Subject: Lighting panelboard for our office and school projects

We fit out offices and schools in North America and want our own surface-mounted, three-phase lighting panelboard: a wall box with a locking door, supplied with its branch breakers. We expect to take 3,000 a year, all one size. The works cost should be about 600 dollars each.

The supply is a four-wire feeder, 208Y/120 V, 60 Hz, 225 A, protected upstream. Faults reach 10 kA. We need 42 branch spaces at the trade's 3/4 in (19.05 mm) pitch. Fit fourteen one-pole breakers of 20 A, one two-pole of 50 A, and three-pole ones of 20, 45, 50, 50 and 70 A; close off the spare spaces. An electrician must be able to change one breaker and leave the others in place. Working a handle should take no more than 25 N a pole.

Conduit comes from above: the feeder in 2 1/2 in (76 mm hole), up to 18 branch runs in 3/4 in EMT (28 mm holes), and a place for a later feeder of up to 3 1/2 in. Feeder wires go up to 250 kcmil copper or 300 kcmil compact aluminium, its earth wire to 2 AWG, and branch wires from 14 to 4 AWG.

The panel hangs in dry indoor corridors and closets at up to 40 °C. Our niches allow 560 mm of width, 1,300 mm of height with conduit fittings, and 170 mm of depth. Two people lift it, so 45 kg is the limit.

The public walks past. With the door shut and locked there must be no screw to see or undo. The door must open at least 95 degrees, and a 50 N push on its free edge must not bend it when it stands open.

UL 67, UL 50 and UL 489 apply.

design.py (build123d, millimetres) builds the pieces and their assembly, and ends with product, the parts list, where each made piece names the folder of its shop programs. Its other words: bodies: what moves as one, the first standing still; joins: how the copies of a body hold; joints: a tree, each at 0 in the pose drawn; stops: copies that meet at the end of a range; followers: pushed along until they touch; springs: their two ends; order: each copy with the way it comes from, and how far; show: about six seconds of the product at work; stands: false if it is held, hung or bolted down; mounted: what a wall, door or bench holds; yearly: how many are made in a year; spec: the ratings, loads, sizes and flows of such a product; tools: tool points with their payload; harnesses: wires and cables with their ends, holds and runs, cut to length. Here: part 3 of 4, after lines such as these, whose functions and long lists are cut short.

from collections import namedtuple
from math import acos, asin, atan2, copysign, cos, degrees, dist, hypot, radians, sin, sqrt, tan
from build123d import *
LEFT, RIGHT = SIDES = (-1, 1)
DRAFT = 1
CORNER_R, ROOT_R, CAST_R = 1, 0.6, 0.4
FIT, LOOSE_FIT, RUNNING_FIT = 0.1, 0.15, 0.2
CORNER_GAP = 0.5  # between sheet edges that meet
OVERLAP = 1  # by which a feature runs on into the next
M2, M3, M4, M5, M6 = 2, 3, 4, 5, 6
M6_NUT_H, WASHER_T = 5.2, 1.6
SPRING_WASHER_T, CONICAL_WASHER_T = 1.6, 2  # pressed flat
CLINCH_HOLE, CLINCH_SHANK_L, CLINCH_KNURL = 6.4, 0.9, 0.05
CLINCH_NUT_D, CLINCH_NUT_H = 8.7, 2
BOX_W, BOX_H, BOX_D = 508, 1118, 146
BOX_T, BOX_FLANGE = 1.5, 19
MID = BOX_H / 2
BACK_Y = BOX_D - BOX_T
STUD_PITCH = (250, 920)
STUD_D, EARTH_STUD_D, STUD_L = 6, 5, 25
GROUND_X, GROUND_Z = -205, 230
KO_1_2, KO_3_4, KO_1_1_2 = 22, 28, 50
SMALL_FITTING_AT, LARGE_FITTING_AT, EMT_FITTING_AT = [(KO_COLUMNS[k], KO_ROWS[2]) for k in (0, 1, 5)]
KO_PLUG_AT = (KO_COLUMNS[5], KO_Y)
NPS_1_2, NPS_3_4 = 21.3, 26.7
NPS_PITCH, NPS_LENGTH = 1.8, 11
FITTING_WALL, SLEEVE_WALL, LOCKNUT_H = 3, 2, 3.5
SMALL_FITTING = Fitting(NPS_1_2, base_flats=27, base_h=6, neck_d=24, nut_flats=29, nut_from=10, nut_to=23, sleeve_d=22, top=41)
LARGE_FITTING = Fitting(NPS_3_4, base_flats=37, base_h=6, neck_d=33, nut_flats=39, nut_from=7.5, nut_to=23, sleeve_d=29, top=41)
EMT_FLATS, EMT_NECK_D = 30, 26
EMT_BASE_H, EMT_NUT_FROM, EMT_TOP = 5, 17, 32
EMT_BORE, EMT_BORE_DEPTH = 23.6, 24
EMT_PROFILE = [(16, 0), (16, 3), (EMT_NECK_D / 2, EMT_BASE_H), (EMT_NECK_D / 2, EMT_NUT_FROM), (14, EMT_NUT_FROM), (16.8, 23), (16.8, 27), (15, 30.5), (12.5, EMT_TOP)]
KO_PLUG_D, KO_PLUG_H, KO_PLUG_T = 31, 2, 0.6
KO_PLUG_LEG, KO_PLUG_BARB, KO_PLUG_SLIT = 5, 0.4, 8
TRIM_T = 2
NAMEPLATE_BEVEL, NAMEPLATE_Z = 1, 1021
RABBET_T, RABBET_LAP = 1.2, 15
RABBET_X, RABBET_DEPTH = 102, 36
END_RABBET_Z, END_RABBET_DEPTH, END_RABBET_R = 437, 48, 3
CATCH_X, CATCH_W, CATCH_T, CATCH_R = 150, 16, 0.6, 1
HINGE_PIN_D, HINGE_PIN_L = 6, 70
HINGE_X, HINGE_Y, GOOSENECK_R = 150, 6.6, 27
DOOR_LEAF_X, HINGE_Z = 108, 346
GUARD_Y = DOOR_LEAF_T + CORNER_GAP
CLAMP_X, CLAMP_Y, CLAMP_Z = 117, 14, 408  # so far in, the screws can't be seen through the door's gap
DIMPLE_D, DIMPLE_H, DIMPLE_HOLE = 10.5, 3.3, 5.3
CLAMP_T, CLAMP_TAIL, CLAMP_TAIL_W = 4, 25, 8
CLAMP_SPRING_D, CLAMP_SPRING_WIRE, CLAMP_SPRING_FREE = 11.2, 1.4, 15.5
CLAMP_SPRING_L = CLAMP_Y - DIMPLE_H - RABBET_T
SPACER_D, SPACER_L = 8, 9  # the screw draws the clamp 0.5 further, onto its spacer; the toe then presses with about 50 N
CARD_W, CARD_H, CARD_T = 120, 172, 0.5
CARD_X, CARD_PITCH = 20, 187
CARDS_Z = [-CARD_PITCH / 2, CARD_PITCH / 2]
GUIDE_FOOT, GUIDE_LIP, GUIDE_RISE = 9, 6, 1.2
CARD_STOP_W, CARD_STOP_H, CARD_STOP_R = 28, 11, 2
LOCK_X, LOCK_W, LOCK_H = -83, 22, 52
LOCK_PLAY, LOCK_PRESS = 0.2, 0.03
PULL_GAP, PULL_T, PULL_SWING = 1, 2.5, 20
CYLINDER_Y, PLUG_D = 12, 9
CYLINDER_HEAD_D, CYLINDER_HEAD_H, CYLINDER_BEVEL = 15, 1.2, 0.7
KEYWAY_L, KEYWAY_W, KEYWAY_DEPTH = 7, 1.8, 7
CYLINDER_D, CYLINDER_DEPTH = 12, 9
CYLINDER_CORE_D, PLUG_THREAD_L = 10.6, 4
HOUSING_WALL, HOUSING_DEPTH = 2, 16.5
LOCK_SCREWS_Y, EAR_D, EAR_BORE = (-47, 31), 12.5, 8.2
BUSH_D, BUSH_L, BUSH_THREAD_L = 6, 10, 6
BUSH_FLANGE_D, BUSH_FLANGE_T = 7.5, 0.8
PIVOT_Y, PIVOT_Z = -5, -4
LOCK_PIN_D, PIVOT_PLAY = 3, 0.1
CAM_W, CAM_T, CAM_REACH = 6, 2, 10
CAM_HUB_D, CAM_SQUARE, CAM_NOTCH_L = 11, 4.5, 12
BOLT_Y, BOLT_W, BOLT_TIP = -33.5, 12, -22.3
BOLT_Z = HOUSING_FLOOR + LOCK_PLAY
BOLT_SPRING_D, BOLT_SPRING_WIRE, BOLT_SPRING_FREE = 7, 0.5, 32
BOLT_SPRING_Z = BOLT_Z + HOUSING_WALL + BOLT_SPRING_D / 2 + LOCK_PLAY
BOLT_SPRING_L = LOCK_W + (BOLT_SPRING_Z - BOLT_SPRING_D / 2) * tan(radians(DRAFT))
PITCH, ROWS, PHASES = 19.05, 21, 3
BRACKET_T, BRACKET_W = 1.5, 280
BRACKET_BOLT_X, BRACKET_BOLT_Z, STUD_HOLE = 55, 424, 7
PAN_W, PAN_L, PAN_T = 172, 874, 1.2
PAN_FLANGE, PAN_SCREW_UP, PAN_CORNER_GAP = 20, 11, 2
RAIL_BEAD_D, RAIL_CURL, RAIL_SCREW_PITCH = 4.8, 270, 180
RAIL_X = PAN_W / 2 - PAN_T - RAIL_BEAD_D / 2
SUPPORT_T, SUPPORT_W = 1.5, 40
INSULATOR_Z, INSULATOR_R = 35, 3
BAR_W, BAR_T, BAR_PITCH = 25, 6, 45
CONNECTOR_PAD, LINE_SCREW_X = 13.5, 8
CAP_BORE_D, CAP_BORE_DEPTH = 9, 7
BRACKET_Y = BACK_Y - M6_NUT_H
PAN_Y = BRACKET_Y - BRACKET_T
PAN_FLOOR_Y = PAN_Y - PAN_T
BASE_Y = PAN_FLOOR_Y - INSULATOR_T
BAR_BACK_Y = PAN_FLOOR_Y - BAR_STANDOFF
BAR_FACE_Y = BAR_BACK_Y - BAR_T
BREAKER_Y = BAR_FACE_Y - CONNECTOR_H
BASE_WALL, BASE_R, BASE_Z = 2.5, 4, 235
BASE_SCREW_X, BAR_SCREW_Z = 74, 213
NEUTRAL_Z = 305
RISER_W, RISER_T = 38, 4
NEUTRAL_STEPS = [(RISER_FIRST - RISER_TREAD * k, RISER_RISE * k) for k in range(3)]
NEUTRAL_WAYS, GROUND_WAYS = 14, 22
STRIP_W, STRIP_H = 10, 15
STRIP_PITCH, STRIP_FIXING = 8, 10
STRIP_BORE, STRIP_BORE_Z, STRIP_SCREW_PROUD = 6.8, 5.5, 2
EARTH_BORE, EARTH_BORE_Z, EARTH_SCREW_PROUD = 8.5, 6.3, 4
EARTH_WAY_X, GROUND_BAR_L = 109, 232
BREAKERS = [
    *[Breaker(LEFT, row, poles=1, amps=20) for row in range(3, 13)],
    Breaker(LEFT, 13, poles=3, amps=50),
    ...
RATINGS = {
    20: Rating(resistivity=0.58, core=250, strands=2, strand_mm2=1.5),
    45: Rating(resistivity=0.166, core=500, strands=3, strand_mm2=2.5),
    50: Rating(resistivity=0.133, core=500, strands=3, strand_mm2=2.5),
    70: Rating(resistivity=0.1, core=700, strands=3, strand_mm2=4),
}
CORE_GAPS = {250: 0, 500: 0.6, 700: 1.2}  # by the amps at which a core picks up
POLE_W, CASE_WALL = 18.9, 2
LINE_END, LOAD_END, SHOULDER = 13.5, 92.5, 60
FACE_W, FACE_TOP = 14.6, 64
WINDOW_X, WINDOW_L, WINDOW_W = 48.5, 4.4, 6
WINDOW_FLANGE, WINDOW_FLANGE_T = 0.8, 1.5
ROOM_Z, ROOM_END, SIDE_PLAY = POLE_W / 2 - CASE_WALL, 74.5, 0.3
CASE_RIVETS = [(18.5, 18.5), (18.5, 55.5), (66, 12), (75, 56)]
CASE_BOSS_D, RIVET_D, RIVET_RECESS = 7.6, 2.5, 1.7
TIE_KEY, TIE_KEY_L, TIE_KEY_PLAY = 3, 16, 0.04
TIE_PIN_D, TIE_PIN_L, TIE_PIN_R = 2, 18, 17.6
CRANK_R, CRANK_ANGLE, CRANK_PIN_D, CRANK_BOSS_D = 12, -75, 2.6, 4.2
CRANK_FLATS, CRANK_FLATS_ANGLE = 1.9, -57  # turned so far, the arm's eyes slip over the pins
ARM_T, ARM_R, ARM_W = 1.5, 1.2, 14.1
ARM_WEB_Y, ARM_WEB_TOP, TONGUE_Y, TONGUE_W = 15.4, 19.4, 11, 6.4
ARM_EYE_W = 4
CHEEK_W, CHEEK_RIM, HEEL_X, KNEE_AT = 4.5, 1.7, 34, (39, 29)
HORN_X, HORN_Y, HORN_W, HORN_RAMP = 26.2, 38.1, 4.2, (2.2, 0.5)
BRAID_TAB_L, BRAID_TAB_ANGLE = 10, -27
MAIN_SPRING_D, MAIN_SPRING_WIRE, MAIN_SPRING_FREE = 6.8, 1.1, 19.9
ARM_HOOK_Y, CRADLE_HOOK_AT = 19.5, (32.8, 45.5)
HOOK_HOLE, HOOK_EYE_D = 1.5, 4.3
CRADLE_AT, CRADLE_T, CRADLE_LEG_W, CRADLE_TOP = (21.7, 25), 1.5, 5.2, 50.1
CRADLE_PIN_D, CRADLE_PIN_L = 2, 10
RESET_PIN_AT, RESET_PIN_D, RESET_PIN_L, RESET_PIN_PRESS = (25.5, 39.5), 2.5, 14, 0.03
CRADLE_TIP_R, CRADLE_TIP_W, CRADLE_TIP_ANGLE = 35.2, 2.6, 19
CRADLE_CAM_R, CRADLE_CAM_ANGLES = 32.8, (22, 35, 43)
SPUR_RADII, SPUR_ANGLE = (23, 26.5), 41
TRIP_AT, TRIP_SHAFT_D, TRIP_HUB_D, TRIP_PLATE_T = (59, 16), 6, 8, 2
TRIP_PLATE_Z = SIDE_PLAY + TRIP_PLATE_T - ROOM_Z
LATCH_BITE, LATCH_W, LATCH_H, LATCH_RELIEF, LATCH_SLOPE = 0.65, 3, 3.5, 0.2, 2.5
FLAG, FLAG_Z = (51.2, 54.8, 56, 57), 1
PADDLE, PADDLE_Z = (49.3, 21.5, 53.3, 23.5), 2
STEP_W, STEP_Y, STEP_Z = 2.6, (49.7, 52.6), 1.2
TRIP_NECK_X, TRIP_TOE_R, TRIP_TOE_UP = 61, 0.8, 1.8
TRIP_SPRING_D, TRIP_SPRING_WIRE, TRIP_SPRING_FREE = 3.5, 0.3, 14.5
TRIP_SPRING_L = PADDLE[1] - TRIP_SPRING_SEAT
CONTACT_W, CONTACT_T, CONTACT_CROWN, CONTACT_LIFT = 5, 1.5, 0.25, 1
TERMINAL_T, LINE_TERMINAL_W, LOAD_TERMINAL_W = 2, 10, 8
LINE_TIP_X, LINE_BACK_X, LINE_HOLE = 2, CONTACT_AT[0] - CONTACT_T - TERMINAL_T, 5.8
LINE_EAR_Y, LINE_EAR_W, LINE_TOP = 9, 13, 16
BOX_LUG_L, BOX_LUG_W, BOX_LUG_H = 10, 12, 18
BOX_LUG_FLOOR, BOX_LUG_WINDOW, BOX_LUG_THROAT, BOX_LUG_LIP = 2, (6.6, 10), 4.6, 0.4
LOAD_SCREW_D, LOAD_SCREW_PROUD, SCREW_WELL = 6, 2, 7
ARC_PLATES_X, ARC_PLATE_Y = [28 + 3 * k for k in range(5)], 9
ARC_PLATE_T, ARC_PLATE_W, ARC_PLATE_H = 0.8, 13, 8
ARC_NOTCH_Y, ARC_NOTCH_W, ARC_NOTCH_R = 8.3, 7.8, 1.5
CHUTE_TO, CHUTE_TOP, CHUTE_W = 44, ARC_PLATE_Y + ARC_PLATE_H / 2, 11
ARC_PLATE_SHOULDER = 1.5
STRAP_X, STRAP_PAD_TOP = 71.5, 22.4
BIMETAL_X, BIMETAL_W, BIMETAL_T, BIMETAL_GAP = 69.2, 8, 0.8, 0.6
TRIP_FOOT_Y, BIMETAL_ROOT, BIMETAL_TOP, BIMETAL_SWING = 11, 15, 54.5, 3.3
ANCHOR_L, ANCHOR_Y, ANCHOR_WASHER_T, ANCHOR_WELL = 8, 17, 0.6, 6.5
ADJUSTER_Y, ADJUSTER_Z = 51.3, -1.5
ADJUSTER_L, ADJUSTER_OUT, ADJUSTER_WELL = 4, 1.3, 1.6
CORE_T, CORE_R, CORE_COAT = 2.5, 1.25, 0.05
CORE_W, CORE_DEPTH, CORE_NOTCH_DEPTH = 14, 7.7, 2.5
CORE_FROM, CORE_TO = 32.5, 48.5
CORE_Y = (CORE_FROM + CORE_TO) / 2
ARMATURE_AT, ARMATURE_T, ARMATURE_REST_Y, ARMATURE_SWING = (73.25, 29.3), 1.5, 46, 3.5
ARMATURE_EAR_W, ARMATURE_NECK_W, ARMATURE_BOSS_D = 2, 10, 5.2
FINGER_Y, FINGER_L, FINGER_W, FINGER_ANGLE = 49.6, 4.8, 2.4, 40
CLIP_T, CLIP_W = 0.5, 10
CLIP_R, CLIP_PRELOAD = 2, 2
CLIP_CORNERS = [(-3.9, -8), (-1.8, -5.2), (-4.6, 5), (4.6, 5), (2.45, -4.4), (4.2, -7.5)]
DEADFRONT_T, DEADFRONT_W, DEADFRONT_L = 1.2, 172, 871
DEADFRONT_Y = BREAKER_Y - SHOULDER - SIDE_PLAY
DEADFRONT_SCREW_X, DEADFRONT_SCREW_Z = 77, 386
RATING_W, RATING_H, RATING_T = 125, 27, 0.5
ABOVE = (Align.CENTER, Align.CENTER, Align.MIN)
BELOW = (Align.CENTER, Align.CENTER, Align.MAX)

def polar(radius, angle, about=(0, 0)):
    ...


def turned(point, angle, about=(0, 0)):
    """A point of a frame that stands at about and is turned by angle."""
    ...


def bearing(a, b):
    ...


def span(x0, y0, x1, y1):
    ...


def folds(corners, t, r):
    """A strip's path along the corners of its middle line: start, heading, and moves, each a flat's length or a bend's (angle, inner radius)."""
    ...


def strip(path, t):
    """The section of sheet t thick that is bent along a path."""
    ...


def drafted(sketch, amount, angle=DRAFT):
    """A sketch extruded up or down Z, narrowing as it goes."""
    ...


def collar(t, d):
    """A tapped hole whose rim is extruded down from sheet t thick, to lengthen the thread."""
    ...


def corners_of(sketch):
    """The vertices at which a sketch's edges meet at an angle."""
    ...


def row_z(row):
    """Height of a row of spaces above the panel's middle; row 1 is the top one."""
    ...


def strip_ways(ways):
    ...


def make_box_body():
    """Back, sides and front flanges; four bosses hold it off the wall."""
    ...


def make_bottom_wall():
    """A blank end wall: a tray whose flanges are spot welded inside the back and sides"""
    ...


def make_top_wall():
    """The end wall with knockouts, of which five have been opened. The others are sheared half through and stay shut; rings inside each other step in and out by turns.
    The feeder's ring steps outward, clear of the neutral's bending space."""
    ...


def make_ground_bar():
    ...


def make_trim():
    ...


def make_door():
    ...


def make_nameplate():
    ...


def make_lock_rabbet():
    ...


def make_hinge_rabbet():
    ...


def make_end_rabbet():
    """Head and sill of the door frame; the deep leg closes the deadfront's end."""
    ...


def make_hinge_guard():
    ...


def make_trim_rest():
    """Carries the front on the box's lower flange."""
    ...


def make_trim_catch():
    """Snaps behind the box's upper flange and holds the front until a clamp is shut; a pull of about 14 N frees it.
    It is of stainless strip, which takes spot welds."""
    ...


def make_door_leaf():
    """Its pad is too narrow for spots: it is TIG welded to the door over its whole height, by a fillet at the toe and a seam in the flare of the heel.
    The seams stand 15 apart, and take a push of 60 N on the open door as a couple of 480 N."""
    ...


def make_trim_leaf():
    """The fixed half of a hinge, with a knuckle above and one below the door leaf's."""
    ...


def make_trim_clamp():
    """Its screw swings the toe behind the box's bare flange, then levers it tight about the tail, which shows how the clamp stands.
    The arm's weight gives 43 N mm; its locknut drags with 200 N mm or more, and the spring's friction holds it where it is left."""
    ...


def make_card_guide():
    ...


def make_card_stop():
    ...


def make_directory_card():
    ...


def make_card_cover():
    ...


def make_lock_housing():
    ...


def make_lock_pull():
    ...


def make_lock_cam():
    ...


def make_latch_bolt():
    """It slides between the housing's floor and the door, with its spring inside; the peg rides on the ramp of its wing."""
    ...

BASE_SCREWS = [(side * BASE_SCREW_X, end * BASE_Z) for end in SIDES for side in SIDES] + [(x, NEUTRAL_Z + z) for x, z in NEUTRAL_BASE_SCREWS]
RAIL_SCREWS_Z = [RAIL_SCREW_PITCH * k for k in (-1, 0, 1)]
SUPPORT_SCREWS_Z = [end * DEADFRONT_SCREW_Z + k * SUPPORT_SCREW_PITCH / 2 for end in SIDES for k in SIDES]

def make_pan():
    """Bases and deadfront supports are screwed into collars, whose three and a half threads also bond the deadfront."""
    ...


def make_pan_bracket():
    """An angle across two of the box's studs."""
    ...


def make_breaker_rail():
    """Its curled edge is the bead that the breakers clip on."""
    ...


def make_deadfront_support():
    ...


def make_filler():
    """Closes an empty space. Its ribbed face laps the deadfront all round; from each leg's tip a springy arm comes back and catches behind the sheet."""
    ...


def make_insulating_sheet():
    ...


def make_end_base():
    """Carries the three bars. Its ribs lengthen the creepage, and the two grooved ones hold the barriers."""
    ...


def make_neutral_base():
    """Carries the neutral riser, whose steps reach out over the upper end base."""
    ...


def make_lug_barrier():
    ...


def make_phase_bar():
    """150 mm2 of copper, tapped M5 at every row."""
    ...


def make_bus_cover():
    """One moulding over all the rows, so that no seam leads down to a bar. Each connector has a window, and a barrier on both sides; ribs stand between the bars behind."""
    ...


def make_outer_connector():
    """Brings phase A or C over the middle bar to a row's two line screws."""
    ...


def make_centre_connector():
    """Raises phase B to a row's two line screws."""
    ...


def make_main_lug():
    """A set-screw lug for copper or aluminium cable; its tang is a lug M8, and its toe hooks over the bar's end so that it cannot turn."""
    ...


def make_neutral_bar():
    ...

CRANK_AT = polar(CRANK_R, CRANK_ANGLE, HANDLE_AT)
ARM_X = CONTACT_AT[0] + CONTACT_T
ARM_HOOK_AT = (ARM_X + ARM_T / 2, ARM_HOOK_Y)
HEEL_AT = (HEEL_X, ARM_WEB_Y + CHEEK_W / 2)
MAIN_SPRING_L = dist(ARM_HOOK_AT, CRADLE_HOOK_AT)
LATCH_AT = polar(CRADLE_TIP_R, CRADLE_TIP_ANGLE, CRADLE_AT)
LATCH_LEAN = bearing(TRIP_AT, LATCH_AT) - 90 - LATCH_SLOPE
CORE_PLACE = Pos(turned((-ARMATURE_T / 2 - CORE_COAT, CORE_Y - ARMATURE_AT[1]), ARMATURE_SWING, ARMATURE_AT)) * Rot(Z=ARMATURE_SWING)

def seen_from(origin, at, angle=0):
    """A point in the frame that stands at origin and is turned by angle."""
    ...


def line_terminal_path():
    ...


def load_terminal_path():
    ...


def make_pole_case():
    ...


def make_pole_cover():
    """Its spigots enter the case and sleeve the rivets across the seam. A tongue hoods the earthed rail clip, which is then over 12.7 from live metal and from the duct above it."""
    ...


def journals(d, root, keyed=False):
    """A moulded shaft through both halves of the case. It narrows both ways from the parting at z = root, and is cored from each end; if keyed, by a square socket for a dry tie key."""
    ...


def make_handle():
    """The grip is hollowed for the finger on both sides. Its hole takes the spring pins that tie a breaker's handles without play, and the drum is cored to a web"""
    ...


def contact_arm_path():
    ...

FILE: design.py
def make_contact_arm():
    """A channel: the web takes the main spring and ends in the contact's tongue; the cheeks straddle the spring, and their open eyes turn on the handle's pins.
    Each cheek has a horn for the cradle's pin, and a knee and a heel for the case's stop."""
    root, eye = ARM_X + ARM_T + ARM_R, (CRANK_PIN_D + FIT) / 2 + CHEEK_RIM
    web = ARM_W / 2 - ARM_T - ARM_R
    with BuildPart() as arm:
        with BuildSketch(Plane.XZ.offset(-ARM_WEB_Y)):
            add(strip(contact_arm_path(), ARM_T))
            Polygon(span(0, -ARM_W, root, ARM_W), align=None, mode=Mode.INTERSECT)
        extrude(amount=ARM_WEB_Y - ARM_WEB_TOP)
        with BuildSketch(Plane.YZ.offset(ARM_X)) as face:
            Polygon(span(TONGUE_Y, -TONGUE_W / 2, ARM_WEB_TOP, TONGUE_W / 2), align=None)
            Polygon(span(ARM_WEB_Y, -web, ARM_WEB_TOP, web), align=None)
            Polygon(span(ARM_WEB_TOP, -ARM_EYE_W / 2, ARM_HOOK_Y + ARM_T, ARM_EYE_W / 2), align=None)
            fillet(face.vertices().filter_by_position(Axis.Y, -TONGUE_W / 2 - FIT, TONGUE_W / 2 + FIT) - face.vertices().group_by(Axis.X)[-2], ARM_T / 3)
        extrude(amount=ARM_T)
        with Locations(Plane.YZ), Locations((ARM_HOOK_Y - HOOK_HOLE / 2, 0, ARM_X)):
            Hole(HOOK_HOLE / 2)
        for side in SIDES:
            with BuildSketch(Plane.XY.offset(side * ARM_W / 2)) as cheek:
                Polygon(span(root, ARM_WEB_Y, HEEL_X, ARM_WEB_TOP), align=None)
                for at in (HEEL_AT, CRANK_AT):
                    SlotCenterPoint((Vector(at) + Vector(KNEE_AT)) / 2, KNEE_AT, CHEEK_W)
                Polygon((HORN_X, HORN_Y - HORN_W), (KNEE_AT[0], HORN_Y - HORN_W), (KNEE_AT[0], HORN_Y), (HORN_X + HORN_RAMP[0], HORN_Y), (HORN_X, HORN_Y - HORN_RAMP[1]), align=None)
                with Locations(CRANK_AT):
                    Circle(eye)
                    if side > 0:
                        Rectangle(BRAID_TAB_L, CHEEK_W, rotation=BRAID_TAB_ANGLE, align=(Align.MIN, Align.CENTER))
                    Circle((CRANK_PIN_D + FIT) / 2, mode=Mode.SUBTRACT)
                    Rectangle(2 * eye, CRANK_FLATS + FIT, align=(Align.MAX, Align.CENTER), mode=Mode.SUBTRACT)
                fillet(corners_of(cheek).filter_by(lambda corner: abs(corner.X - root) > FIT), ROOT_R)
            extrude(amount=-side * ARM_T)
    return arm.part


def make_cradle():
    """About its pivot: the leg with the pin that kicks the arm and resets it, the eye for the main spring, the spur that lands on the case, and the curved tip whose inside cams the trip lever."""
    half, rim, top = CRADLE_LEG_W / 2, CRADLE_TIP_R + CRADLE_TIP_W, CRADLE_TOP - CRADLE_AT[1]
    hook, pin = seen_from(CRADLE_AT, CRADLE_HOOK_AT), seen_from(CRADLE_AT, RESET_PIN_AT)
    eye, lean = polar(HOOK_HOLE / 2, bearing(ARM_HOOK_AT, CRADLE_HOOK_AT), hook), bearing((0, 0), pin) - 90
    under, neck, mitre = eye[1], pin[0] + half, half * tan(radians(lean / 2))
    land, rise, end = CRADLE_CAM_ANGLES
    tip = polar(CRADLE_TIP_R, CRADLE_TIP_ANGLE)
    heel, crown = polar(CRADLE_TIP_W, LATCH_LEAN, tip), (sqrt(rim**2 - top**2), top)
    with BuildPart() as cradle:
        with BuildSketch() as outline:
            with BuildLine():
                Polyline(polar(half, lean), (neck, pin[1] + mitre), (neck, under), (hook[0] + HOOK_EYE_D, under), *[polar(r, SPUR_ANGLE) for r in SPUR_RADII],
                         polar(CRADLE_CAM_R - LATCH_W - OVERLAP, end), polar(CRADLE_CAM_R, end))
                CenterArc((0, 0), CRADLE_CAM_R, rise, end - rise)
                ThreePointArc(polar(CRADLE_CAM_R, rise), polar((CRADLE_CAM_R + CRADLE_TIP_R) / 2, (rise + land) / 2), polar(CRADLE_TIP_R, land))
                Polyline(polar(CRADLE_TIP_R, land), tip, heel)
                RadiusArc(crown, heel, rim)
                Polyline(crown, (pin[0], top), (pin[0] - half, top - half), (pin[0] - half, pin[1] - mitre), polar(half, lean + 180))
                CenterArc((0, 0), half, lean + 180, 180)
            make_face()
            with Locations(eye):
                Circle(HOOK_EYE_D / 2)
            fillet(corners_of(outline).sort_by_distance((*tip, 0))[1:], CRADLE_T / 2)  # the latching corner stays sharp
        extrude(amount=CRADLE_T / 2, both=True)
        for at, d in (((0, 0), CRADLE_PIN_D + FIT), (pin, RESET_PIN_D - RESET_PIN_PRESS), (eye, HOOK_HOLE)):
            with Locations(at):
                Hole(d / 2)
    return cradle.part


def make_trip_lever():
    """On its plate stand the latch, the flag, the spring's paddle and the step that the bimetal's screw pushes; the armature's finger pushes the plate's toe."""
    def local(points):
        return [seen_from(TRIP_AT, at) for at in points]

    heel = BIMETAL_X - ADJUSTER_OUT - BIMETAL_GAP
    toe = turned((-ARMATURE_T / 2 - TRIP_TOE_R, TRIP_TOE_UP), FINGER_ANGLE, (ARMATURE_AT[0], FINGER_Y))
    sole, instep = polar(TRIP_TOE_R, -90, toe), polar(TRIP_TOE_R, 90, toe)
    stock = -(TRIP_PLATE_Z + CRADLE_T / 2) * tan(radians(DRAFT / 2))
    # The latch's face slopes a little, which lightens the release; the trip spring alone outweighs what the load of a closed pole gives on that slope.
    latch = [turned(at, LATCH_LEAN, LATCH_AT) for at in ((LATCH_BITE - LATCH_W, -LATCH_H), (LATCH_BITE - LATCH_RELIEF, -LATCH_H), (LATCH_BITE + stock, stock), (LATCH_BITE - LATCH_W, stock))]
    step, flag, paddle = span(heel - STEP_W, STEP_Y[0], heel, STEP_Y[1]), span(*FLAG), span(*PADDLE)
    with BuildPart() as lever:
        with BuildSketch(Plane.XY.offset(TRIP_PLATE_Z), mode=Mode.PRIVATE) as plate:
            Circle(TRIP_HUB_D / 2)
            Polygon((TRIP_SHAFT_D / 2, 0), *local([(TRIP_NECK_X, sole[1]), sole, instep, step[2], *flag[2:], flag[0], paddle[3], *paddle[:2]]), (-TRIP_SHAFT_D / 2, 0), align=None)
            with Locations(*local([toe])):
                Circle(TRIP_TOE_R)
        add(drafted(plate.sketch, -TRIP_PLATE_T))
        for post, top in ((latch, CRADLE_T / 2 + SIDE_PLAY), (step, STEP_Z), (flag, FLAG_Z), (paddle, PADDLE_Z)):
            with BuildSketch(Plane.XY.offset(TRIP_PLATE_Z), mode=Mode.PRIVATE) as foot:
                Polygon(local(post), align=None)
            add(drafted(foot.sketch, top - TRIP_PLATE_Z, DRAFT / 2))
        with BuildSketch(Plane.XY.offset(TRIP_PLATE_Z), mode=Mode.PRIVATE) as shoulder:  # keeps the plate beside the case's wall
            Circle(TRIP_SHAFT_D / 2 + ROOT_R)
        add(drafted(shoulder.sketch, ROOM_Z - LOOSE_FIT - TRIP_PLATE_Z, DRAFT / 2))
        journals(TRIP_SHAFT_D, TRIP_PLATE_Z, keyed=True)
    return lever.part


def make_trip_window():
    with BuildPart() as window:
        with BuildSketch(mode=Mode.PRIVATE) as section:
            Rectangle(WINDOW_L, FACE_TOP - SHOULDER, align=(Align.CENTER, Align.MIN))
            Rectangle(WINDOW_L + 2 * WINDOW_FLANGE, WINDOW_FLANGE_T, align=(Align.CENTER, Align.MIN))
        add(drafted(section.sketch, WINDOW_W / 2))
        mirror(about=Plane.XY)
    return window.part


def make_contact():
    """Crowned, because the contacts roll and wipe on each other before they snap apart."""
    half = CONTACT_W / 2
    with BuildPart() as contact:
        with BuildSketch():
            with BuildLine():
                crown = ThreePointArc((CONTACT_CROWN, half), (0, 0), (CONTACT_CROWN, -half))
                Polyline(crown @ 1, (CONTACT_T, -half), (CONTACT_T, half), crown @ 0)
            make_face()
        extrude(amount=half, both=True)
    return contact.part


def make_line_terminal():
    """The bolt-on tab and the post of the fixed contact, whose ears sit in slots of the case."""
    with BuildPart() as terminal:
        extrude(strip(line_terminal_path(), TERMINAL_T), LINE_TERMINAL_W / 2, both=True)
        with BuildSketch(Plane.YZ.offset(LINE_BACK_X)) as ears, Locations((LINE_EAR_Y, 0)):
            Rectangle(LINE_TOP - LINE_EAR_Y, LINE_EAR_W, align=(Align.MIN, Align.CENTER))
            fillet(ears.vertices().group_by(Axis.X)[0], TERMINAL_T / 4)
        extrude(amount=TERMINAL_T)
        with Locations(Plane.XZ), Locations((LINE_SCREW_X, 0)):
            Hole(LINE_HOLE / 2)
    return terminal.part


def make_load_terminal():
    """The anchor screw draws its leg tight on a pad of the case, so that the branch wire cannot move the bimetal."""
    with BuildPart() as terminal:
        extrude(strip(load_terminal_path(), TERMINAL_T), LOAD_TERMINAL_W / 2, both=True)
        with Locations(Plane.YZ.offset(STRAP_X)), Locations((ANCHOR_Y, 0)):
            Hole(M3 / 2)
    return terminal.part


def bimetal_path():
    foot, blade = STRAP_X - BIMETAL_T / 2, BIMETAL_X + BIMETAL_T / 2
    return folds([(foot, TRIP_FOOT_Y), (foot, BIMETAL_ROOT), (blade, BIMETAL_ROOT + 1.5 * (foot - blade)), (blade, BIMETAL_TOP)], BIMETAL_T, BIMETAL_T)


def make_bimetal():
    """Its calibrating screw moves 0.023 mm a kelvin; gap, latch and the blade's give take 1.9 mm. The screw sets the trip 0.8 mm, or 35 K, either way,
    through a hole in the closed case; thread and hole are then sealed with cement."""
    with BuildPart() as bimetal:
        extrude(strip(bimetal_path(), BIMETAL_T), BIMETAL_W / 2, both=True)
        with Locations(Pos(BIMETAL_X, ADJUSTER_Y, ADJUSTER_Z) * Rot(Y=-90)):
            collar(BIMETAL_T, M2)
    return bimetal.part


def magnet_core_path(amps):
    face, back, z = -CORE_GAPS[amps], CORE_T / 2 - CORE_DEPTH, (CORE_W - CORE_T) / 2
    return folds([(face, -z), (back, -z), (back, z), (face, z)], CORE_T, CORE_R)


def make_magnet_core(amps):
    """A channel round the bimetal, pegged in the case. From about amps it draws the armature; shorter legs widen the gap, and its coat is the residual one."""
    with BuildPart() as core:
        with BuildSketch(Plane.XZ):
            add(strip(magnet_core_path(amps), CORE_T))
        extrude(amount=CORE_TO - CORE_Y, both=True)
        Box(2 * CORE_NOTCH_DEPTH, CORE_T, CORE_W, mode=Mode.SUBTRACT)
    return core.part


def armature_path():
    bend = (0, FINGER_Y - ARMATURE_AT[1])
    return folds([(0, -ARMATURE_EAR_W / 2), bend, polar(FINGER_L, 90 + FINGER_ANGLE, bend)], ARMATURE_T, ARMATURE_T)


def make_armature():
    """A clapper of soft iron that rocks on two ears in the case. Its slanted finger draws the latch twice as far as it bites; the trip lever rests on the finger
    and returns it, and the finger is bent to set the bite before the case is closed."""
    ear, foot, side = ARMATURE_EAR_W / 2, CORE_FROM - ARMATURE_AT[1], CORE_W / 2
    top, reach = CORE_TO - ARMATURE_AT[1] - CORNER_GAP, FINGER_Y + FINGER_L - ARMATURE_AT[1]
    with BuildPart() as armature:
        extrude(strip(armature_path(), ARMATURE_T), side, both=True)
        with BuildSketch(Plane.YZ) as outline:
            for start, end, width in ((-ear, ear, CORE_W), (ear, foot, ARMATURE_NECK_W), (foot, top, CORE_W)):
                Polygon(span(start, -width / 2, end, width / 2), align=None)
            Polygon(span(top, -side, reach, FINGER_W - side), align=None)
            fillet(corners_of(outline), SIDE_PLAY)
        extrude(amount=FINGER_L, both=True, mode=Mode.INTERSECT)
    return armature.part


def make_arc_plate():
    """Held by its edges only, so that the arc and its gas pass between the plates."""
    foot, top = -ARC_PLATE_H / 2, ARC_PLATE_H / 2
    with BuildPart() as plate:
        with BuildSketch(Plane.YZ) as outline:
            for end, width in ((top - ARC_PLATE_SHOULDER, ARC_PLATE_W), (top, CHUTE_W - RUNNING_FIT)):
                Polygon(span(foot, -width / 2, end, width / 2), align=None)
            with Locations((ARC_NOTCH_Y - ARC_PLATE_Y, 0)):
                RectangleRounded(ARC_PLATE_H, ARC_NOTCH_W, ARC_NOTCH_R, align=(Align.MIN, Align.CENTER), mode=Mode.SUBTRACT)
            fillet(corners_of(outline), ARC_PLATE_T / 2)
        extrude(amount=ARC_PLATE_T / 2, both=True)
    return plate.part


def make_box_lug():
    """Its screw presses the branch wire, 14 to 4 AWG, on the load terminal. The window is as wide as the screw, and its V leads a thin wire under the screw's point."""
    slot, throat, bore = (LOAD_TERMINAL_W + SIDE_PLAY) / 2, BOX_LUG_THROAT / 2, BOX_LUG_WINDOW[0] / 2
    ledge = BOX_LUG_FLOOR + TERMINAL_T + SIDE_PLAY
    half = [(BOX_LUG_FLOOR, slot), (ledge, slot), (ledge, throat), (ledge + BOX_LUG_LIP, throat), (ledge + BOX_LUG_LIP + bore - throat, bore), (BOX_LUG_FLOOR + BOX_LUG_WINDOW[1], bore)]
    with BuildPart() as lug:
        with BuildSketch(Plane.YZ):
            RectangleRounded(BOX_LUG_H, BOX_LUG_W, CORNER_R, align=(Align.MIN, Align.CENTER))
            Polygon(*[(y, -z) for y, z in half], *reversed(half), align=None, mode=Mode.SUBTRACT)
        extrude(amount=BOX_LUG_L / 2, both=True)
        with Locations(Plane.XZ.offset(-BOX_LUG_H)):
            Hole(LOAD_SCREW_D / 2, BOX_LUG_H / 2)
    return lug.part


def rail_clip_path():
    return folds(CLIP_CORNERS, CLIP_T, CLIP_R)


def make_rail_clip():
    """Its inner jaw snaps under the rail's bead; both jaws are bent further than they sit."""
    with BuildPart() as clip:
        extrude(strip(rail_clip_path(), CLIP_T), CLIP_W / 2, both=True)
    return clip.part


def make_spring(d, wire, length):
    with BuildPart() as spring:
        Cylinder(d / 2, length, align=ABOVE)
        Hole(d / 2 - wire)
    return spring.part


# ---- Bought parts
def make_pan_screw(d, length, head_d, head_h, washer=0, slotted=False):
    """With washer: the thickness of a captive conical washer under the head."""
    with BuildPart() as screw:
        Cylinder(head_d / 2, washer + head_h, align=ABOVE)
        fillet(screw.edges().sort_by(Axis.Z)[-1], head_h / 2)
        if washer:
            Cylinder(d, washer, align=ABOVE)
        Cylinder(d / 2, length - washer, align=BELOW)
        with BuildSketch(Plane.XY.offset(washer + head_h)):
            Rectangle(head_d + 1 if slotted else d, d / 4)
            if not slotted:
                Rectangle(d / 4, d)
        extrude(amount=-head_h / 2.2, mode=Mode.SUBTRACT)
    return screw.part


def make_socket_screw(d, length, key, head_d=0):
    """A set screw, or with head_d a cap screw."""
    with BuildPart() as screw:
        Cylinder(d / 2, length, align=BELOW)
        if head_d:
            Cylinder(head_d / 2, d, align=ABOVE)
        with BuildSketch(screw.faces().sort_by(Axis.Z)[-1]):
            RegularPolygon(key / 2, 6, major_radius=False)
        extrude(amount=-0.8 * key, mode=Mode.SUBTRACT)
    return screw.part


def make_hex_bolt(d, length, flats, head_h):
    with BuildPart() as bolt:
        with BuildSketch():
            RegularPolygon(flats / 2, 6, major_radius=False)
        extrude(amount=head_h)
        Cylinder(d / 2, length, align=BELOW)
    return bolt.part


def make_nut(d, flats, height, corners=6):
    with BuildPart() as nut:
        with BuildSketch():
            RegularPolygon(flats / 2, corners, major_radius=False)
        extrude(amount=height)
        Hole(d / 2)
    return nut.part


def make_clinch_nut():
    """Its knurled shank bites into the sheet."""
    with BuildPart() as nut:
        Cylinder(CLINCH_NUT_D / 2, CLINCH_NUT_H, align=ABOVE)
        Cylinder((CLINCH_HOLE + CLINCH_KNURL) / 2, CLINCH_SHANK_L, align=BELOW)
        Hole(M5 / 2)
    return nut.part


def make_washer(bore, d, t):
    with BuildPart() as washer:
        Cylinder(d / 2, t, align=ABOVE)
        Hole(bore / 2)
    return washer.part


def make_pin(d, length):
    with BuildPart() as pin:
        Cylinder(d / 2, length, align=ABOVE)
        chamfer(pin.edges().sort_by(Axis.Z)[-1], d / 10)
    return pin.part


def make_spring_pin(d, length):
    with BuildPart() as pin:
        Cylinder(d / 2, length)
        chamfer(pin.edges().filter_by(GeomType.CIRCLE), d / 10)
        Hole(0.3 * d)
    return pin.part


def make_tie_key():
    with BuildPart() as key:
        Box(TIE_KEY, TIE_KEY, TIE_KEY_L)
        chamfer(key.edges(), RUNNING_FIT)
    return key.part

def make_weld_bush():
    with BuildPart() as bush:
        Cylinder(BUSH_D / 2, BUSH_L, align=ABOVE)
        Cylinder(BUSH_FLANGE_D / 2, BUSH_FLANGE_T, align=ABOVE)
        with Locations((0, 0, BUSH_L)):
            Hole(M4 / 2, BUSH_THREAD_L)
    return bush.part


def make_rivet(grip):
    with BuildPart() as rivet:
        with BuildSketch(Plane.XZ):
            with BuildLine():
                r, head_r, head_h = RIVET_D / 2, 0.875 * RIVET_D, 0.6 * RIVET_D
                Polyline((head_r, 0), (r, 0), (r, -grip), (head_r, -grip))
                TangentArc((0, -grip - head_h), (head_r, -grip), tangent=(1, 0))
                Line((0, -grip - head_h), (0, head_h))
                TangentArc((0, head_h), (head_r, 0), tangent=(1, 0))
            make_face()
        revolve()
    return rivet.part


def make_tubular_rivet(grip):
    """A semi-tubular rivet, DIN 6791, with its hollow end rolled over."""
    r, bore, head_h, roll = RIVET_D / 2, 0.34 * RIVET_D, 0.3 * RIVET_D, 0.16 * RIVET_D
    with BuildPart() as rivet:
        with BuildSketch(Plane.XZ) as section:
            Polygon((0, head_h), (1.8 * r, head_h), (1.8 * r, 0), (r, 0), (r, -grip), (1.7 * r, -grip), (1.7 * r, -grip - 2 * roll),
                    (bore, -grip - 2 * roll), (bore, r - grip), (0, r - grip), align=None)
            chamfer([*section.vertices().group_by(Axis.Y)[0], section.vertices().group_by(Axis.Y)[-1].sort_by(Axis.X)[-1]], roll)
        revolve()
    return rivet.part


def make_fitting_body(fitting):
    with BuildPart() as body:
        with BuildSketch():
            RegularPolygon(fitting.base_flats / 2, 6, major_radius=False)
        extrude(amount=fitting.base_h)
        Cylinder(fitting.neck_d / 2, fitting.nut_to - FITTING_WALL, align=ABOVE)
        Cylinder(fitting.thread / 2, NPS_LENGTH, align=BELOW)
        Hole(fitting.thread / 2 - FITTING_WALL)
    return body.part


def make_fitting_nut(fitting):
    with BuildPart() as nut:
        with BuildSketch(Plane.XY.offset(fitting.nut_from)):
            RegularPolygon(fitting.nut_flats / 2, 8, major_radius=False, rotation=22.5)
        extrude(amount=fitting.nut_to - fitting.nut_from)
        chamfer(nut.edges().group_by(Axis.Z)[-1], CORNER_R)
        with Locations((0, 0, fitting.nut_to)):
            Cylinder(fitting.sleeve_d / 2, fitting.top - fitting.nut_to, align=ABOVE)
        fillet(nut.edges().sort_by(Axis.Z)[-1], CORNER_R)
        Hole(fitting.sleeve_d / 2 - SLEEVE_WALL)
        Hole(fitting.neck_d / 2, fitting.nut_to - FITTING_WALL)
    return nut.part


def make_emt_connector():
    """A compression connector for 3/4 in EMT, with its gland nut."""
    with BuildPart() as connector:
        for bottom, top in ((0, EMT_BASE_H), (EMT_NUT_FROM, EMT_TOP)):
            with BuildSketch(Plane.XY.offset(bottom)):
                RegularPolygon(EMT_FLATS / 2, 6, major_radius=False)
            extrude(amount=top - bottom)
        with BuildSketch(Plane.XZ):
            Polygon((0, 0), *EMT_PROFILE, (0, EMT_TOP), align=None)
        revolve(mode=Mode.INTERSECT)
        Cylinder(EMT_NECK_D / 2, EMT_NUT_FROM, align=ABOVE)
        Cylinder(NPS_3_4 / 2, NPS_LENGTH, align=BELOW)
        Hole(NPS_3_4 / 2 - FITTING_WALL)
        with Locations((0, 0, EMT_TOP)):
            Hole(EMT_BORE / 2, EMT_BORE_DEPTH)
    return connector.part


def make_knockout_plug():
    r, bore, crown = KO_3_4 / 2, KO_3_4 / 2 - KO_PLUG_T, KO_PLUG_H - KO_PLUG_T
    with BuildPart() as plug:
        with BuildSketch(Plane.XZ) as section:
            Polygon((0, KO_PLUG_H), (0, crown), (bore, crown), (bore, -KO_PLUG_LEG), (r - RUNNING_FIT, -KO_PLUG_LEG), (r + KO_PLUG_BARB, -BOX_T - KO_PLUG_BARB),
                    (r, -BOX_T), (r, 0), (KO_PLUG_D / 2, 0), (KO_PLUG_D / 2, KO_PLUG_H), align=None)
            fillet(section.vertices().group_by(Axis.Y)[-1].sort_by(Axis.X)[-1], CORNER_R)
        revolve()
        with PolarLocations(0, 3, angular_range=180):
            Box(KO_PLUG_D, KO_PLUG_SLIT, KO_PLUG_LEG, align=BELOW, mode=Mode.SUBTRACT)
    return plug.part


def make_cylinder_shell():
    with BuildPart() as shell:
        Cylinder(CYLINDER_HEAD_D / 2, CYLINDER_HEAD_H, align=ABOVE)
        chamfer(shell.edges().sort_by(Axis.Z)[-1], CYLINDER_BEVEL)
        Cylinder(CYLINDER_D / 2, PULL_T + CYLINDER_DEPTH, align=BELOW)
        Hole((PLUG_D + FIT) / 2)
    return shell.part


def make_cylinder_plug():
    back = PULL_T + CYLINDER_DEPTH + LOCK_PLAY
    with BuildPart() as plug:
        with Locations((0, 0, -back)):
            Cylinder(PLUG_D / 2, back + CYLINDER_HEAD_H - LOCK_PLAY, align=ABOVE)
            Box(CAM_SQUARE, CAM_SQUARE, CAM_T - LOCK_PLAY, align=BELOW)
            Cylinder(M3 / 2, 2 * PLUG_THREAD_L, mode=Mode.SUBTRACT)
        Box(KEYWAY_L, KEYWAY_W, 2 * KEYWAY_DEPTH, mode=Mode.SUBTRACT)
    return plug.part


# ---- Places
def front(x, y, z, turn=0):
    """A frame whose Z points at the user; z counts from the panel's middle."""
    return Pos(x, y, MID + z) * Rot(X=90) * Rot(Z=turn)


def behind(x, y, z):
    return Pos(x, y, MID + z) * Rot(X=-90)


def upright(x, y, z, turn=0):
    """The product's own axes, turned about y."""
    return Pos(x, y, MID + z) * Rot(Y=turn)


def bay(side, z):
    """The frame of a breaker pole in the left or right column."""
    return Plane((0, BREAKER_Y, MID + z), x_dir=(side, 0, 0), z_dir=(0, 0, -side)).location


BAYS = [bay(side, row_z(row + (poles - 1) / 2)) for side, row, poles, _ in BREAKERS]
POLES = [place * Pos(Z=POLE_W * (k - (poles - 1) / 2)) for place, (_, _, poles, _) in zip(BAYS, BREAKERS) for k in range(poles)]
POLE_AMPS = [amps for _, _, poles, amps in BREAKERS for _ in range(poles)]
SEAMS = [place * Pos(Z=POLE_W * (k - poles / 2)) for place, (_, _, poles, _) in zip(BAYS, BREAKERS) for k in range(1, poles)]
TAKEN = [(side, row + k) for side, row, poles, _ in BREAKERS for k in range(poles)]
EMPTY = [(side, row) for side in SIDES for row in range(1, ROWS + 1) if (side, row) not in TAKEN]
CORNERS = [(side, end) for end in SIDES for side in SIDES]
OUTER_ROWS = [(LEFT if row % PHASES == 1 else RIGHT, row) for row in range(1, ROWS + 1) if row % PHASES != 2]
CENTRE_ROWS = range(2, ROWS, PHASES)
FITTINGS_TOP = BOX_H + LARGE_FITTING.top
LOCK = front(LOCK_X, 0, 0)

if __name__ == "__main__":
    end_rabbet = make_end_rabbet()
    trim_clamp = make_trim_clamp()
    trim_catch = make_trim_catch()
    door_leaf = make_door_leaf()
    trim_leaf = make_trim_leaf()
    hinge_guard = make_hinge_guard()
    card_guide = make_card_guide()
    card_stop = make_card_stop()
    card = make_directory_card()
    card_cover = make_card_cover()
    filler = make_filler()
    pan_bracket = make_pan_bracket()
    rail = make_breaker_rail()
    support = make_deadfront_support()
    end_base = make_end_base()
    barrier = make_lug_barrier()
    phase_bar = make_phase_bar()
    outer_connector = make_outer_connector()
    centre_connector = make_centre_connector()
    main_lug = make_main_lug()
    neutral_bar = make_neutral_bar()
    case = make_pole_case()
    cover = make_pole_cover()
    handle = make_handle()
    arm = make_contact_arm()
    cradle = make_cradle()
    trip_lever = make_trip_lever()
    window = make_trip_window()
    contact = make_contact()
    arc_plate = make_arc_plate()
    line_terminal = make_line_terminal()
    load_terminal = make_load_terminal()
    box_lug = make_box_lug()
    clip = make_rail_clip()
    bimetals = {amps: make_bimetal() for amps in RATINGS}
    cores = {amps: make_magnet_core(amps) for amps in CORE_GAPS}
    armature = make_armature()
    main_spring = make_spring(MAIN_SPRING_D, MAIN_SPRING_WIRE, MAIN_SPRING_L)
    trip_spring = make_spring(TRIP_SPRING_D, TRIP_SPRING_WIRE, TRIP_SPRING_L)
    clamp_spring = make_spring(CLAMP_SPRING_D, CLAMP_SPRING_WIRE, CLAMP_SPRING_L)

    # Standard parts, to their standards' sizes
    nut_m5 = make_nut(5, 8, 4.7)
    nut_m6 = make_nut(6, 10, M6_NUT_H)
    nut_m8 = make_nut(8, 13, 6.8)
    washer_m6 = make_washer(6.4, 12, WASHER_T)
    conical_washer = make_washer(8.4, 18, CONICAL_WASHER_T)
    spring_washer = make_washer(5.1, 8.8, SPRING_WASHER_T)
    spacer = make_washer(5.3, SPACER_D, SPACER_L)
    lock_bush = make_weld_bush()
    lock_screw = make_pan_screw(M4, 6, 8, 2.4, slotted=True)
    stud_m5 = make_pin(EARTH_STUD_D, STUD_L)
    stud_m6 = make_pin(STUD_D, STUD_L)
    hinge_pin = make_pin(HINGE_PIN_D, HINGE_PIN_L)
    bolt_m6 = make_hex_bolt(6, 10, 10, 4)
    bolt_m8 = make_hex_bolt(8, 25, 13, 5.3)
    cap_m5 = make_socket_screw(5, 12, 4, 8.5)
    set_m5 = make_socket_screw(5, 10, 2.5)
    set_m6 = make_socket_screw(6, 12, 3)
    set_m16 = make_socket_screw(16, 25, 8)
    sheet_screw = make_pan_screw(M4, 8, 8, 2.4, 0.8, True)
    bar_screw = make_pan_screw(4.2, 16, 8, 3.1)
    riser_screw = make_pan_screw(4.2, 13, 8, 3.1)
    base_screw = make_pan_screw(M4, 20, 8, 2.4, 0.8, True)
    short_sems = make_pan_screw(5, 10, 9.5, 3, 1, True)
    long_sems = make_pan_screw(5, 22, 9.5, 3, 1, True)
    clamp_screw = make_pan_screw(5, 25, 9.5, 3, slotted=True)
    deadfront_screw = make_pan_screw(5, 8, 9.5, 3, slotted=True)
    cradle_pin = make_pin(CRADLE_PIN_D, CRADLE_PIN_L)
    reset_pin = make_pin(RESET_PIN_D, RESET_PIN_L)
    tie_pin = make_spring_pin(TIE_PIN_D, TIE_PIN_L)
    tie_key = make_tie_key()
    plate_rivet = make_rivet(RATING_T + DEADFRONT_T)
    case_rivets = {poles: make_tubular_rivet(poles * POLE_W - 2 * RIVET_RECESS) for poles in (1, 2, 3)}
    anchor = make_pan_screw(M3, ANCHOR_L, 5.6, 1.8, ANCHOR_WASHER_T, True)
    adjuster = make_socket_screw(M2, ADJUSTER_L, 0.9)
    large_locknut = make_nut(NPS_3_4, 33, LOCKNUT_H, 8)
    clinch_nut = make_clinch_nut()

    def riveted(poles):
        return [place * Pos(x, y, poles * POLE_W / 2 - RIVET_RECESS) * case_rivets[poles] for place, breaker in zip(BAYS, BREAKERS) if breaker.poles == poles for x, y in CASE_RIVETS]

    def rated(amps):
        return [pole * bimetals[amps] for pole, rating in zip(POLES, POLE_AMPS) if rating == amps]

    def picking_up(amps):
        return [pole * CORE_PLACE * cores[amps] for pole, rating in zip(POLES, POLE_AMPS) if RATINGS[rating].core == amps]

    under_top = BOX_H - BOX_T - LOCKNUT_H
    ground = front(GROUND_X, BACK_Y, GROUND_Z - MID, 90)
    studs = [front(side * STUD_PITCH[0] / 2, BACK_Y, end * STUD_PITCH[1] / 2) for side, end in CORNERS]
    neutral = front(0, BAR_BACK_Y, NEUTRAL_Z)
    neutral_bars = [neutral * Pos(0, y, z + RISER_T) for y, z in NEUTRAL_STEPS]
    lug_bolts = [*[front(k * BAR_PITCH, BAR_BACK_Y, -BASE_Z, 180) for k in (-1, 0, 1)], neutral]
    lugs = [place * Pos(Z=t) for place, t in zip(lug_bolts, (BAR_T, BAR_T, BAR_T, RISER_T))]
    guides = [upright(CARD_X + side * CARD_W / 2, 0, z, 90 + 90 * side) for z in CARDS_Z for side in SIDES]

    assembly = Compound(children=[
        upright(0, 0, 0) * make_box_body(),  # Box body-1
        Pos(0, 0, BOX_H) * make_top_wall(),  # Top wall-1
        Rot(Y=180) * make_bottom_wall(),  # Bottom wall-1
        Pos(*SMALL_FITTING_AT, BOX_H) * Rot(Z=30) * make_fitting_body(SMALL_FITTING),  # Small connector body-1
        Pos(*SMALL_FITTING_AT, BOX_H) * make_fitting_nut(SMALL_FITTING),  # Small connector nut-1
        Pos(*LARGE_FITTING_AT, BOX_H) * make_fitting_body(LARGE_FITTING),  # Large connector body-1
        Pos(*LARGE_FITTING_AT, BOX_H) * make_fitting_nut(LARGE_FITTING),  # Large connector nut-1
        Pos(*EMT_FITTING_AT, BOX_H) * make_emt_connector(),  # Conduit connector-1
        Pos(*KO_PLUG_AT, BOX_H) * make_knockout_plug(),  # Knockout plug-1
        Pos(*SMALL_FITTING_AT, under_top) * make_nut(NPS_1_2, 27, LOCKNUT_H, 8),  # Small locknut-1
        *[Pos(*at, under_top) * Rot(Z=22.5) * large_locknut for at in (LARGE_FITTING_AT, EMT_FITTING_AT)],  # Large locknut
        *[place * Pos(Z=-BOX_T) * stud_m6 for place in studs],  # Interior stud
        *[place * nut_m6 for place in studs],  # Elevating nut
        *[place * Pos(Z=M6_NUT_H + BRACKET_T) * washer_m6 for place in studs],  # Interior washer
        *[place * Pos(Z=M6_NUT_H + BRACKET_T + WASHER_T) * nut_m6 for place in studs],  # Interior nut
        ground * make_ground_bar(),  # Ground bar-1
        *[ground * Pos(side * STRIP_FIXING, 0, -BOX_T) * stud_m5 for side in SIDES],  # Earth stud
        *[ground * Pos(side * STRIP_FIXING, 0, STRIP_H) * spring_washer for side in SIDES],  # Earth washer
        *[ground * Pos(side * STRIP_FIXING, 0, STRIP_H + SPRING_WASHER_T) * nut_m5 for side in SIDES],  # Earth nut
        *[ground * Pos(x, 0, STRIP_H + STRIP_SCREW_PROUD) * set_m5 for x in strip_ways(GROUND_WAYS)],  # Ground screw
        *[ground * Pos(side * EARTH_WAY_X, 0, STRIP_H + EARTH_SCREW_PROUD) * set_m6 for side in SIDES],  # Feeder earth screw

        front(0, 0, 0) * make_trim(),  # Trim-1
        front(0, 0, 0) * make_door(),  # Door-1
        front(0, -TRIM_T, NAMEPLATE_Z - MID) * make_nameplate(),  # Nameplate-1
        upright(0, 0, 0) * make_lock_rabbet(),  # Lock rabbet-1
        upright(0, 0, 0) * make_hinge_rabbet(),  # Hinge rabbet-1
        *[upright(0, 0, end * END_RABBET_Z, 90 - 90 * end) * end_rabbet for end in SIDES],  # End rabbet
        Pos(0, 0, BOX_FLANGE) * make_trim_rest(),  # Trim rest-1
        *[Pos(side * CATCH_X, 0, BOX_H - BOX_FLANGE) * trim_catch for side in SIDES],  # Trim catch
        *[upright(HINGE_X, HINGE_Y, end * HINGE_Z) * door_leaf for end in SIDES],  # Door leaf
        *[upright(HINGE_X, HINGE_Y, end * HINGE_Z) * trim_leaf for end in SIDES],  # Trim leaf
        *[upright(HINGE_X, HINGE_Y, end * HINGE_Z - HINGE_PIN_L / 2) * hinge_pin for end in SIDES],  # Hinge pin
        *[upright(RABBET_X + RABBET_T, GUARD_Y, end * HINGE_Z, 90) * hinge_guard for end in SIDES],  # Hinge guard
        *[front(side * CLAMP_X, CLAMP_Y, end * CLAMP_Z, 90 + 90 * side) * trim_clamp for side, end in CORNERS],  # Trim clamp
        *[behind(side * CLAMP_X, CLAMP_Y + CLAMP_T, end * CLAMP_Z) * clinch_nut for side, end in CORNERS],  # Clamp nut
        *[front(side * CLAMP_X, CLAMP_Y, end * CLAMP_Z) * clamp_spring for side, end in CORNERS],  # Clamp spring
        *[front(side * CLAMP_X, CLAMP_Y, end * CLAMP_Z) * spacer for side, end in CORNERS],  # Clamp spacer
        *[front(side * CLAMP_X, DIMPLE_H, end * CLAMP_Z) * clamp_screw for side, end in CORNERS],  # Clamp screw
        *[place * card_guide for place in guides],  # Card guide
        *[front(CARD_X, GUIDE_RISE, z - (CARD_H + CARD_STOP_H) / 2) * card_stop for z in CARDS_Z],  # Card stop
        *[front(CARD_X, CARD_T, z) * card for z in CARDS_Z],  # Directory card
        *[front(CARD_X, 2 * CARD_T, z) * card_cover for z in CARDS_Z],  # Card cover
        LOCK * make_lock_housing(),  # Lock housing-1
        LOCK * make_lock_pull(),  # Lock pull-1
        LOCK * Pos(0, BOLT_Y, BOLT_Z) * make_latch_bolt(),  # Latch bolt-1
        LOCK * Pos(-LOCK_W / 2, BOLT_Y, BOLT_SPRING_Z) * Rot(Y=90) * make_spring(BOLT_SPRING_D, BOLT_SPRING_WIRE, BOLT_SPRING_L),  # Latch spring-1
        LOCK * Pos(-LOCK_W / 2 - HOUSING_WALL, PIVOT_Y, PIVOT_Z) * Rot(Y=90) * make_pin(LOCK_PIN_D, LOCK_W + 2 * HOUSING_WALL),  # Lock pin-1
        LOCK * Pos(0, CYLINDER_Y, PULL_T) * make_cylinder_shell(),  # Cylinder shell-1
        LOCK * Pos(0, CYLINDER_Y, PULL_T) * make_cylinder_plug(),  # Cylinder plug-1
        LOCK * Pos(0, CYLINDER_Y, -CYLINDER_DEPTH - LOCK_PLAY) * make_lock_cam(),  # Lock cam-1
        LOCK * Pos(0, CYLINDER_Y, -CYLINDER_DEPTH - LOCK_PLAY - CAM_T) * Rot(X=180) * make_pan_screw(3, 5, 5.6, 2.4),  # Cam screw-1
        *[behind(LOCK_X, 0, y) * lock_bush for y in LOCK_SCREWS_Y],  # Lock stud
        *[behind(LOCK_X, BUSH_L + HOUSING_WALL, y) * lock_screw for y in LOCK_SCREWS_Y],  # Lock screw

        upright(0, PAN_Y, 0) * make_pan(),  # Pan-1
        *[front(0, BRACKET_Y, end * BRACKET_BOLT_Z, 90 - 90 * end) * pan_bracket for end in SIDES],  # Pan bracket
        *[behind(side * BRACKET_BOLT_X, BRACKET_Y, end * BRACKET_BOLT_Z) * bolt_m6 for side, end in CORNERS],  # Bracket bolt
        *[front(side * BRACKET_BOLT_X, PAN_FLOOR_Y, end * BRACKET_BOLT_Z) * nut_m6 for side, end in CORNERS],  # Bracket nut
        *[upright(side * RAIL_X, BREAKER_Y + RAIL_BEAD_D / 2, 0, 90 - 90 * side) * rail for side in SIDES],  # Breaker rail
        *[upright(side * PAN_W / 2, PAN_Y - PAN_SCREW_UP, z, 90 * side) * sheet_screw for side in SIDES for z in RAIL_SCREWS_Z],  # Rail screw
        *[upright(side * DEADFRONT_SCREW_X, DEADFRONT_Y, end * DEADFRONT_SCREW_Z, 90 - 90 * side) * support for side, end in CORNERS],  # Deadfront support
        *[upright(side * (PAN_W / 2 + SUPPORT_T), PAN_Y - PAN_SCREW_UP, z, 90 * side) * sheet_screw for side in SIDES for z in SUPPORT_SCREWS_Z],  # Support screw
        front(0, PAN_FLOOR_Y, INSULATOR_Z) * make_insulating_sheet(),  # Insulating sheet-1
        *[front(0, BASE_Y, end * BASE_Z, 90 - 90 * end) * end_base for end in SIDES],  # End base
        front(0, BASE_Y, NEUTRAL_Z) * make_neutral_base(),  # Neutral base-1
        *[front(x, BAR_BACK_Y, z) * base_screw for x, z in BASE_SCREWS],  # Base screw
        *[front(k * BAR_PITCH, BAR_BACK_Y, 0) * phase_bar for k in (-1, 0, 1)],  # Phase bar
        *[front(k * BAR_PITCH, BAR_FACE_Y, end * BAR_SCREW_Z) * bar_screw for k in (-1, 0, 1) for end in SIDES],  # Bar screw
        front(0, BAR_FACE_Y, 0) * make_bus_cover(),  # Bus cover-1
        *[front(0, BAR_FACE_Y, row_z(row)) * centre_connector for row in CENTRE_ROWS],  # Centre connector
        *[front(0, BREAKER_Y + CAP_BORE_DEPTH, row_z(row)) * spring_washer for row in CENTRE_ROWS],  # Centre washer
        *[front(0, BREAKER_Y + CAP_BORE_DEPTH - SPRING_WASHER_T, row_z(row)) * cap_m5 for row in CENTRE_ROWS],  # Centre screw
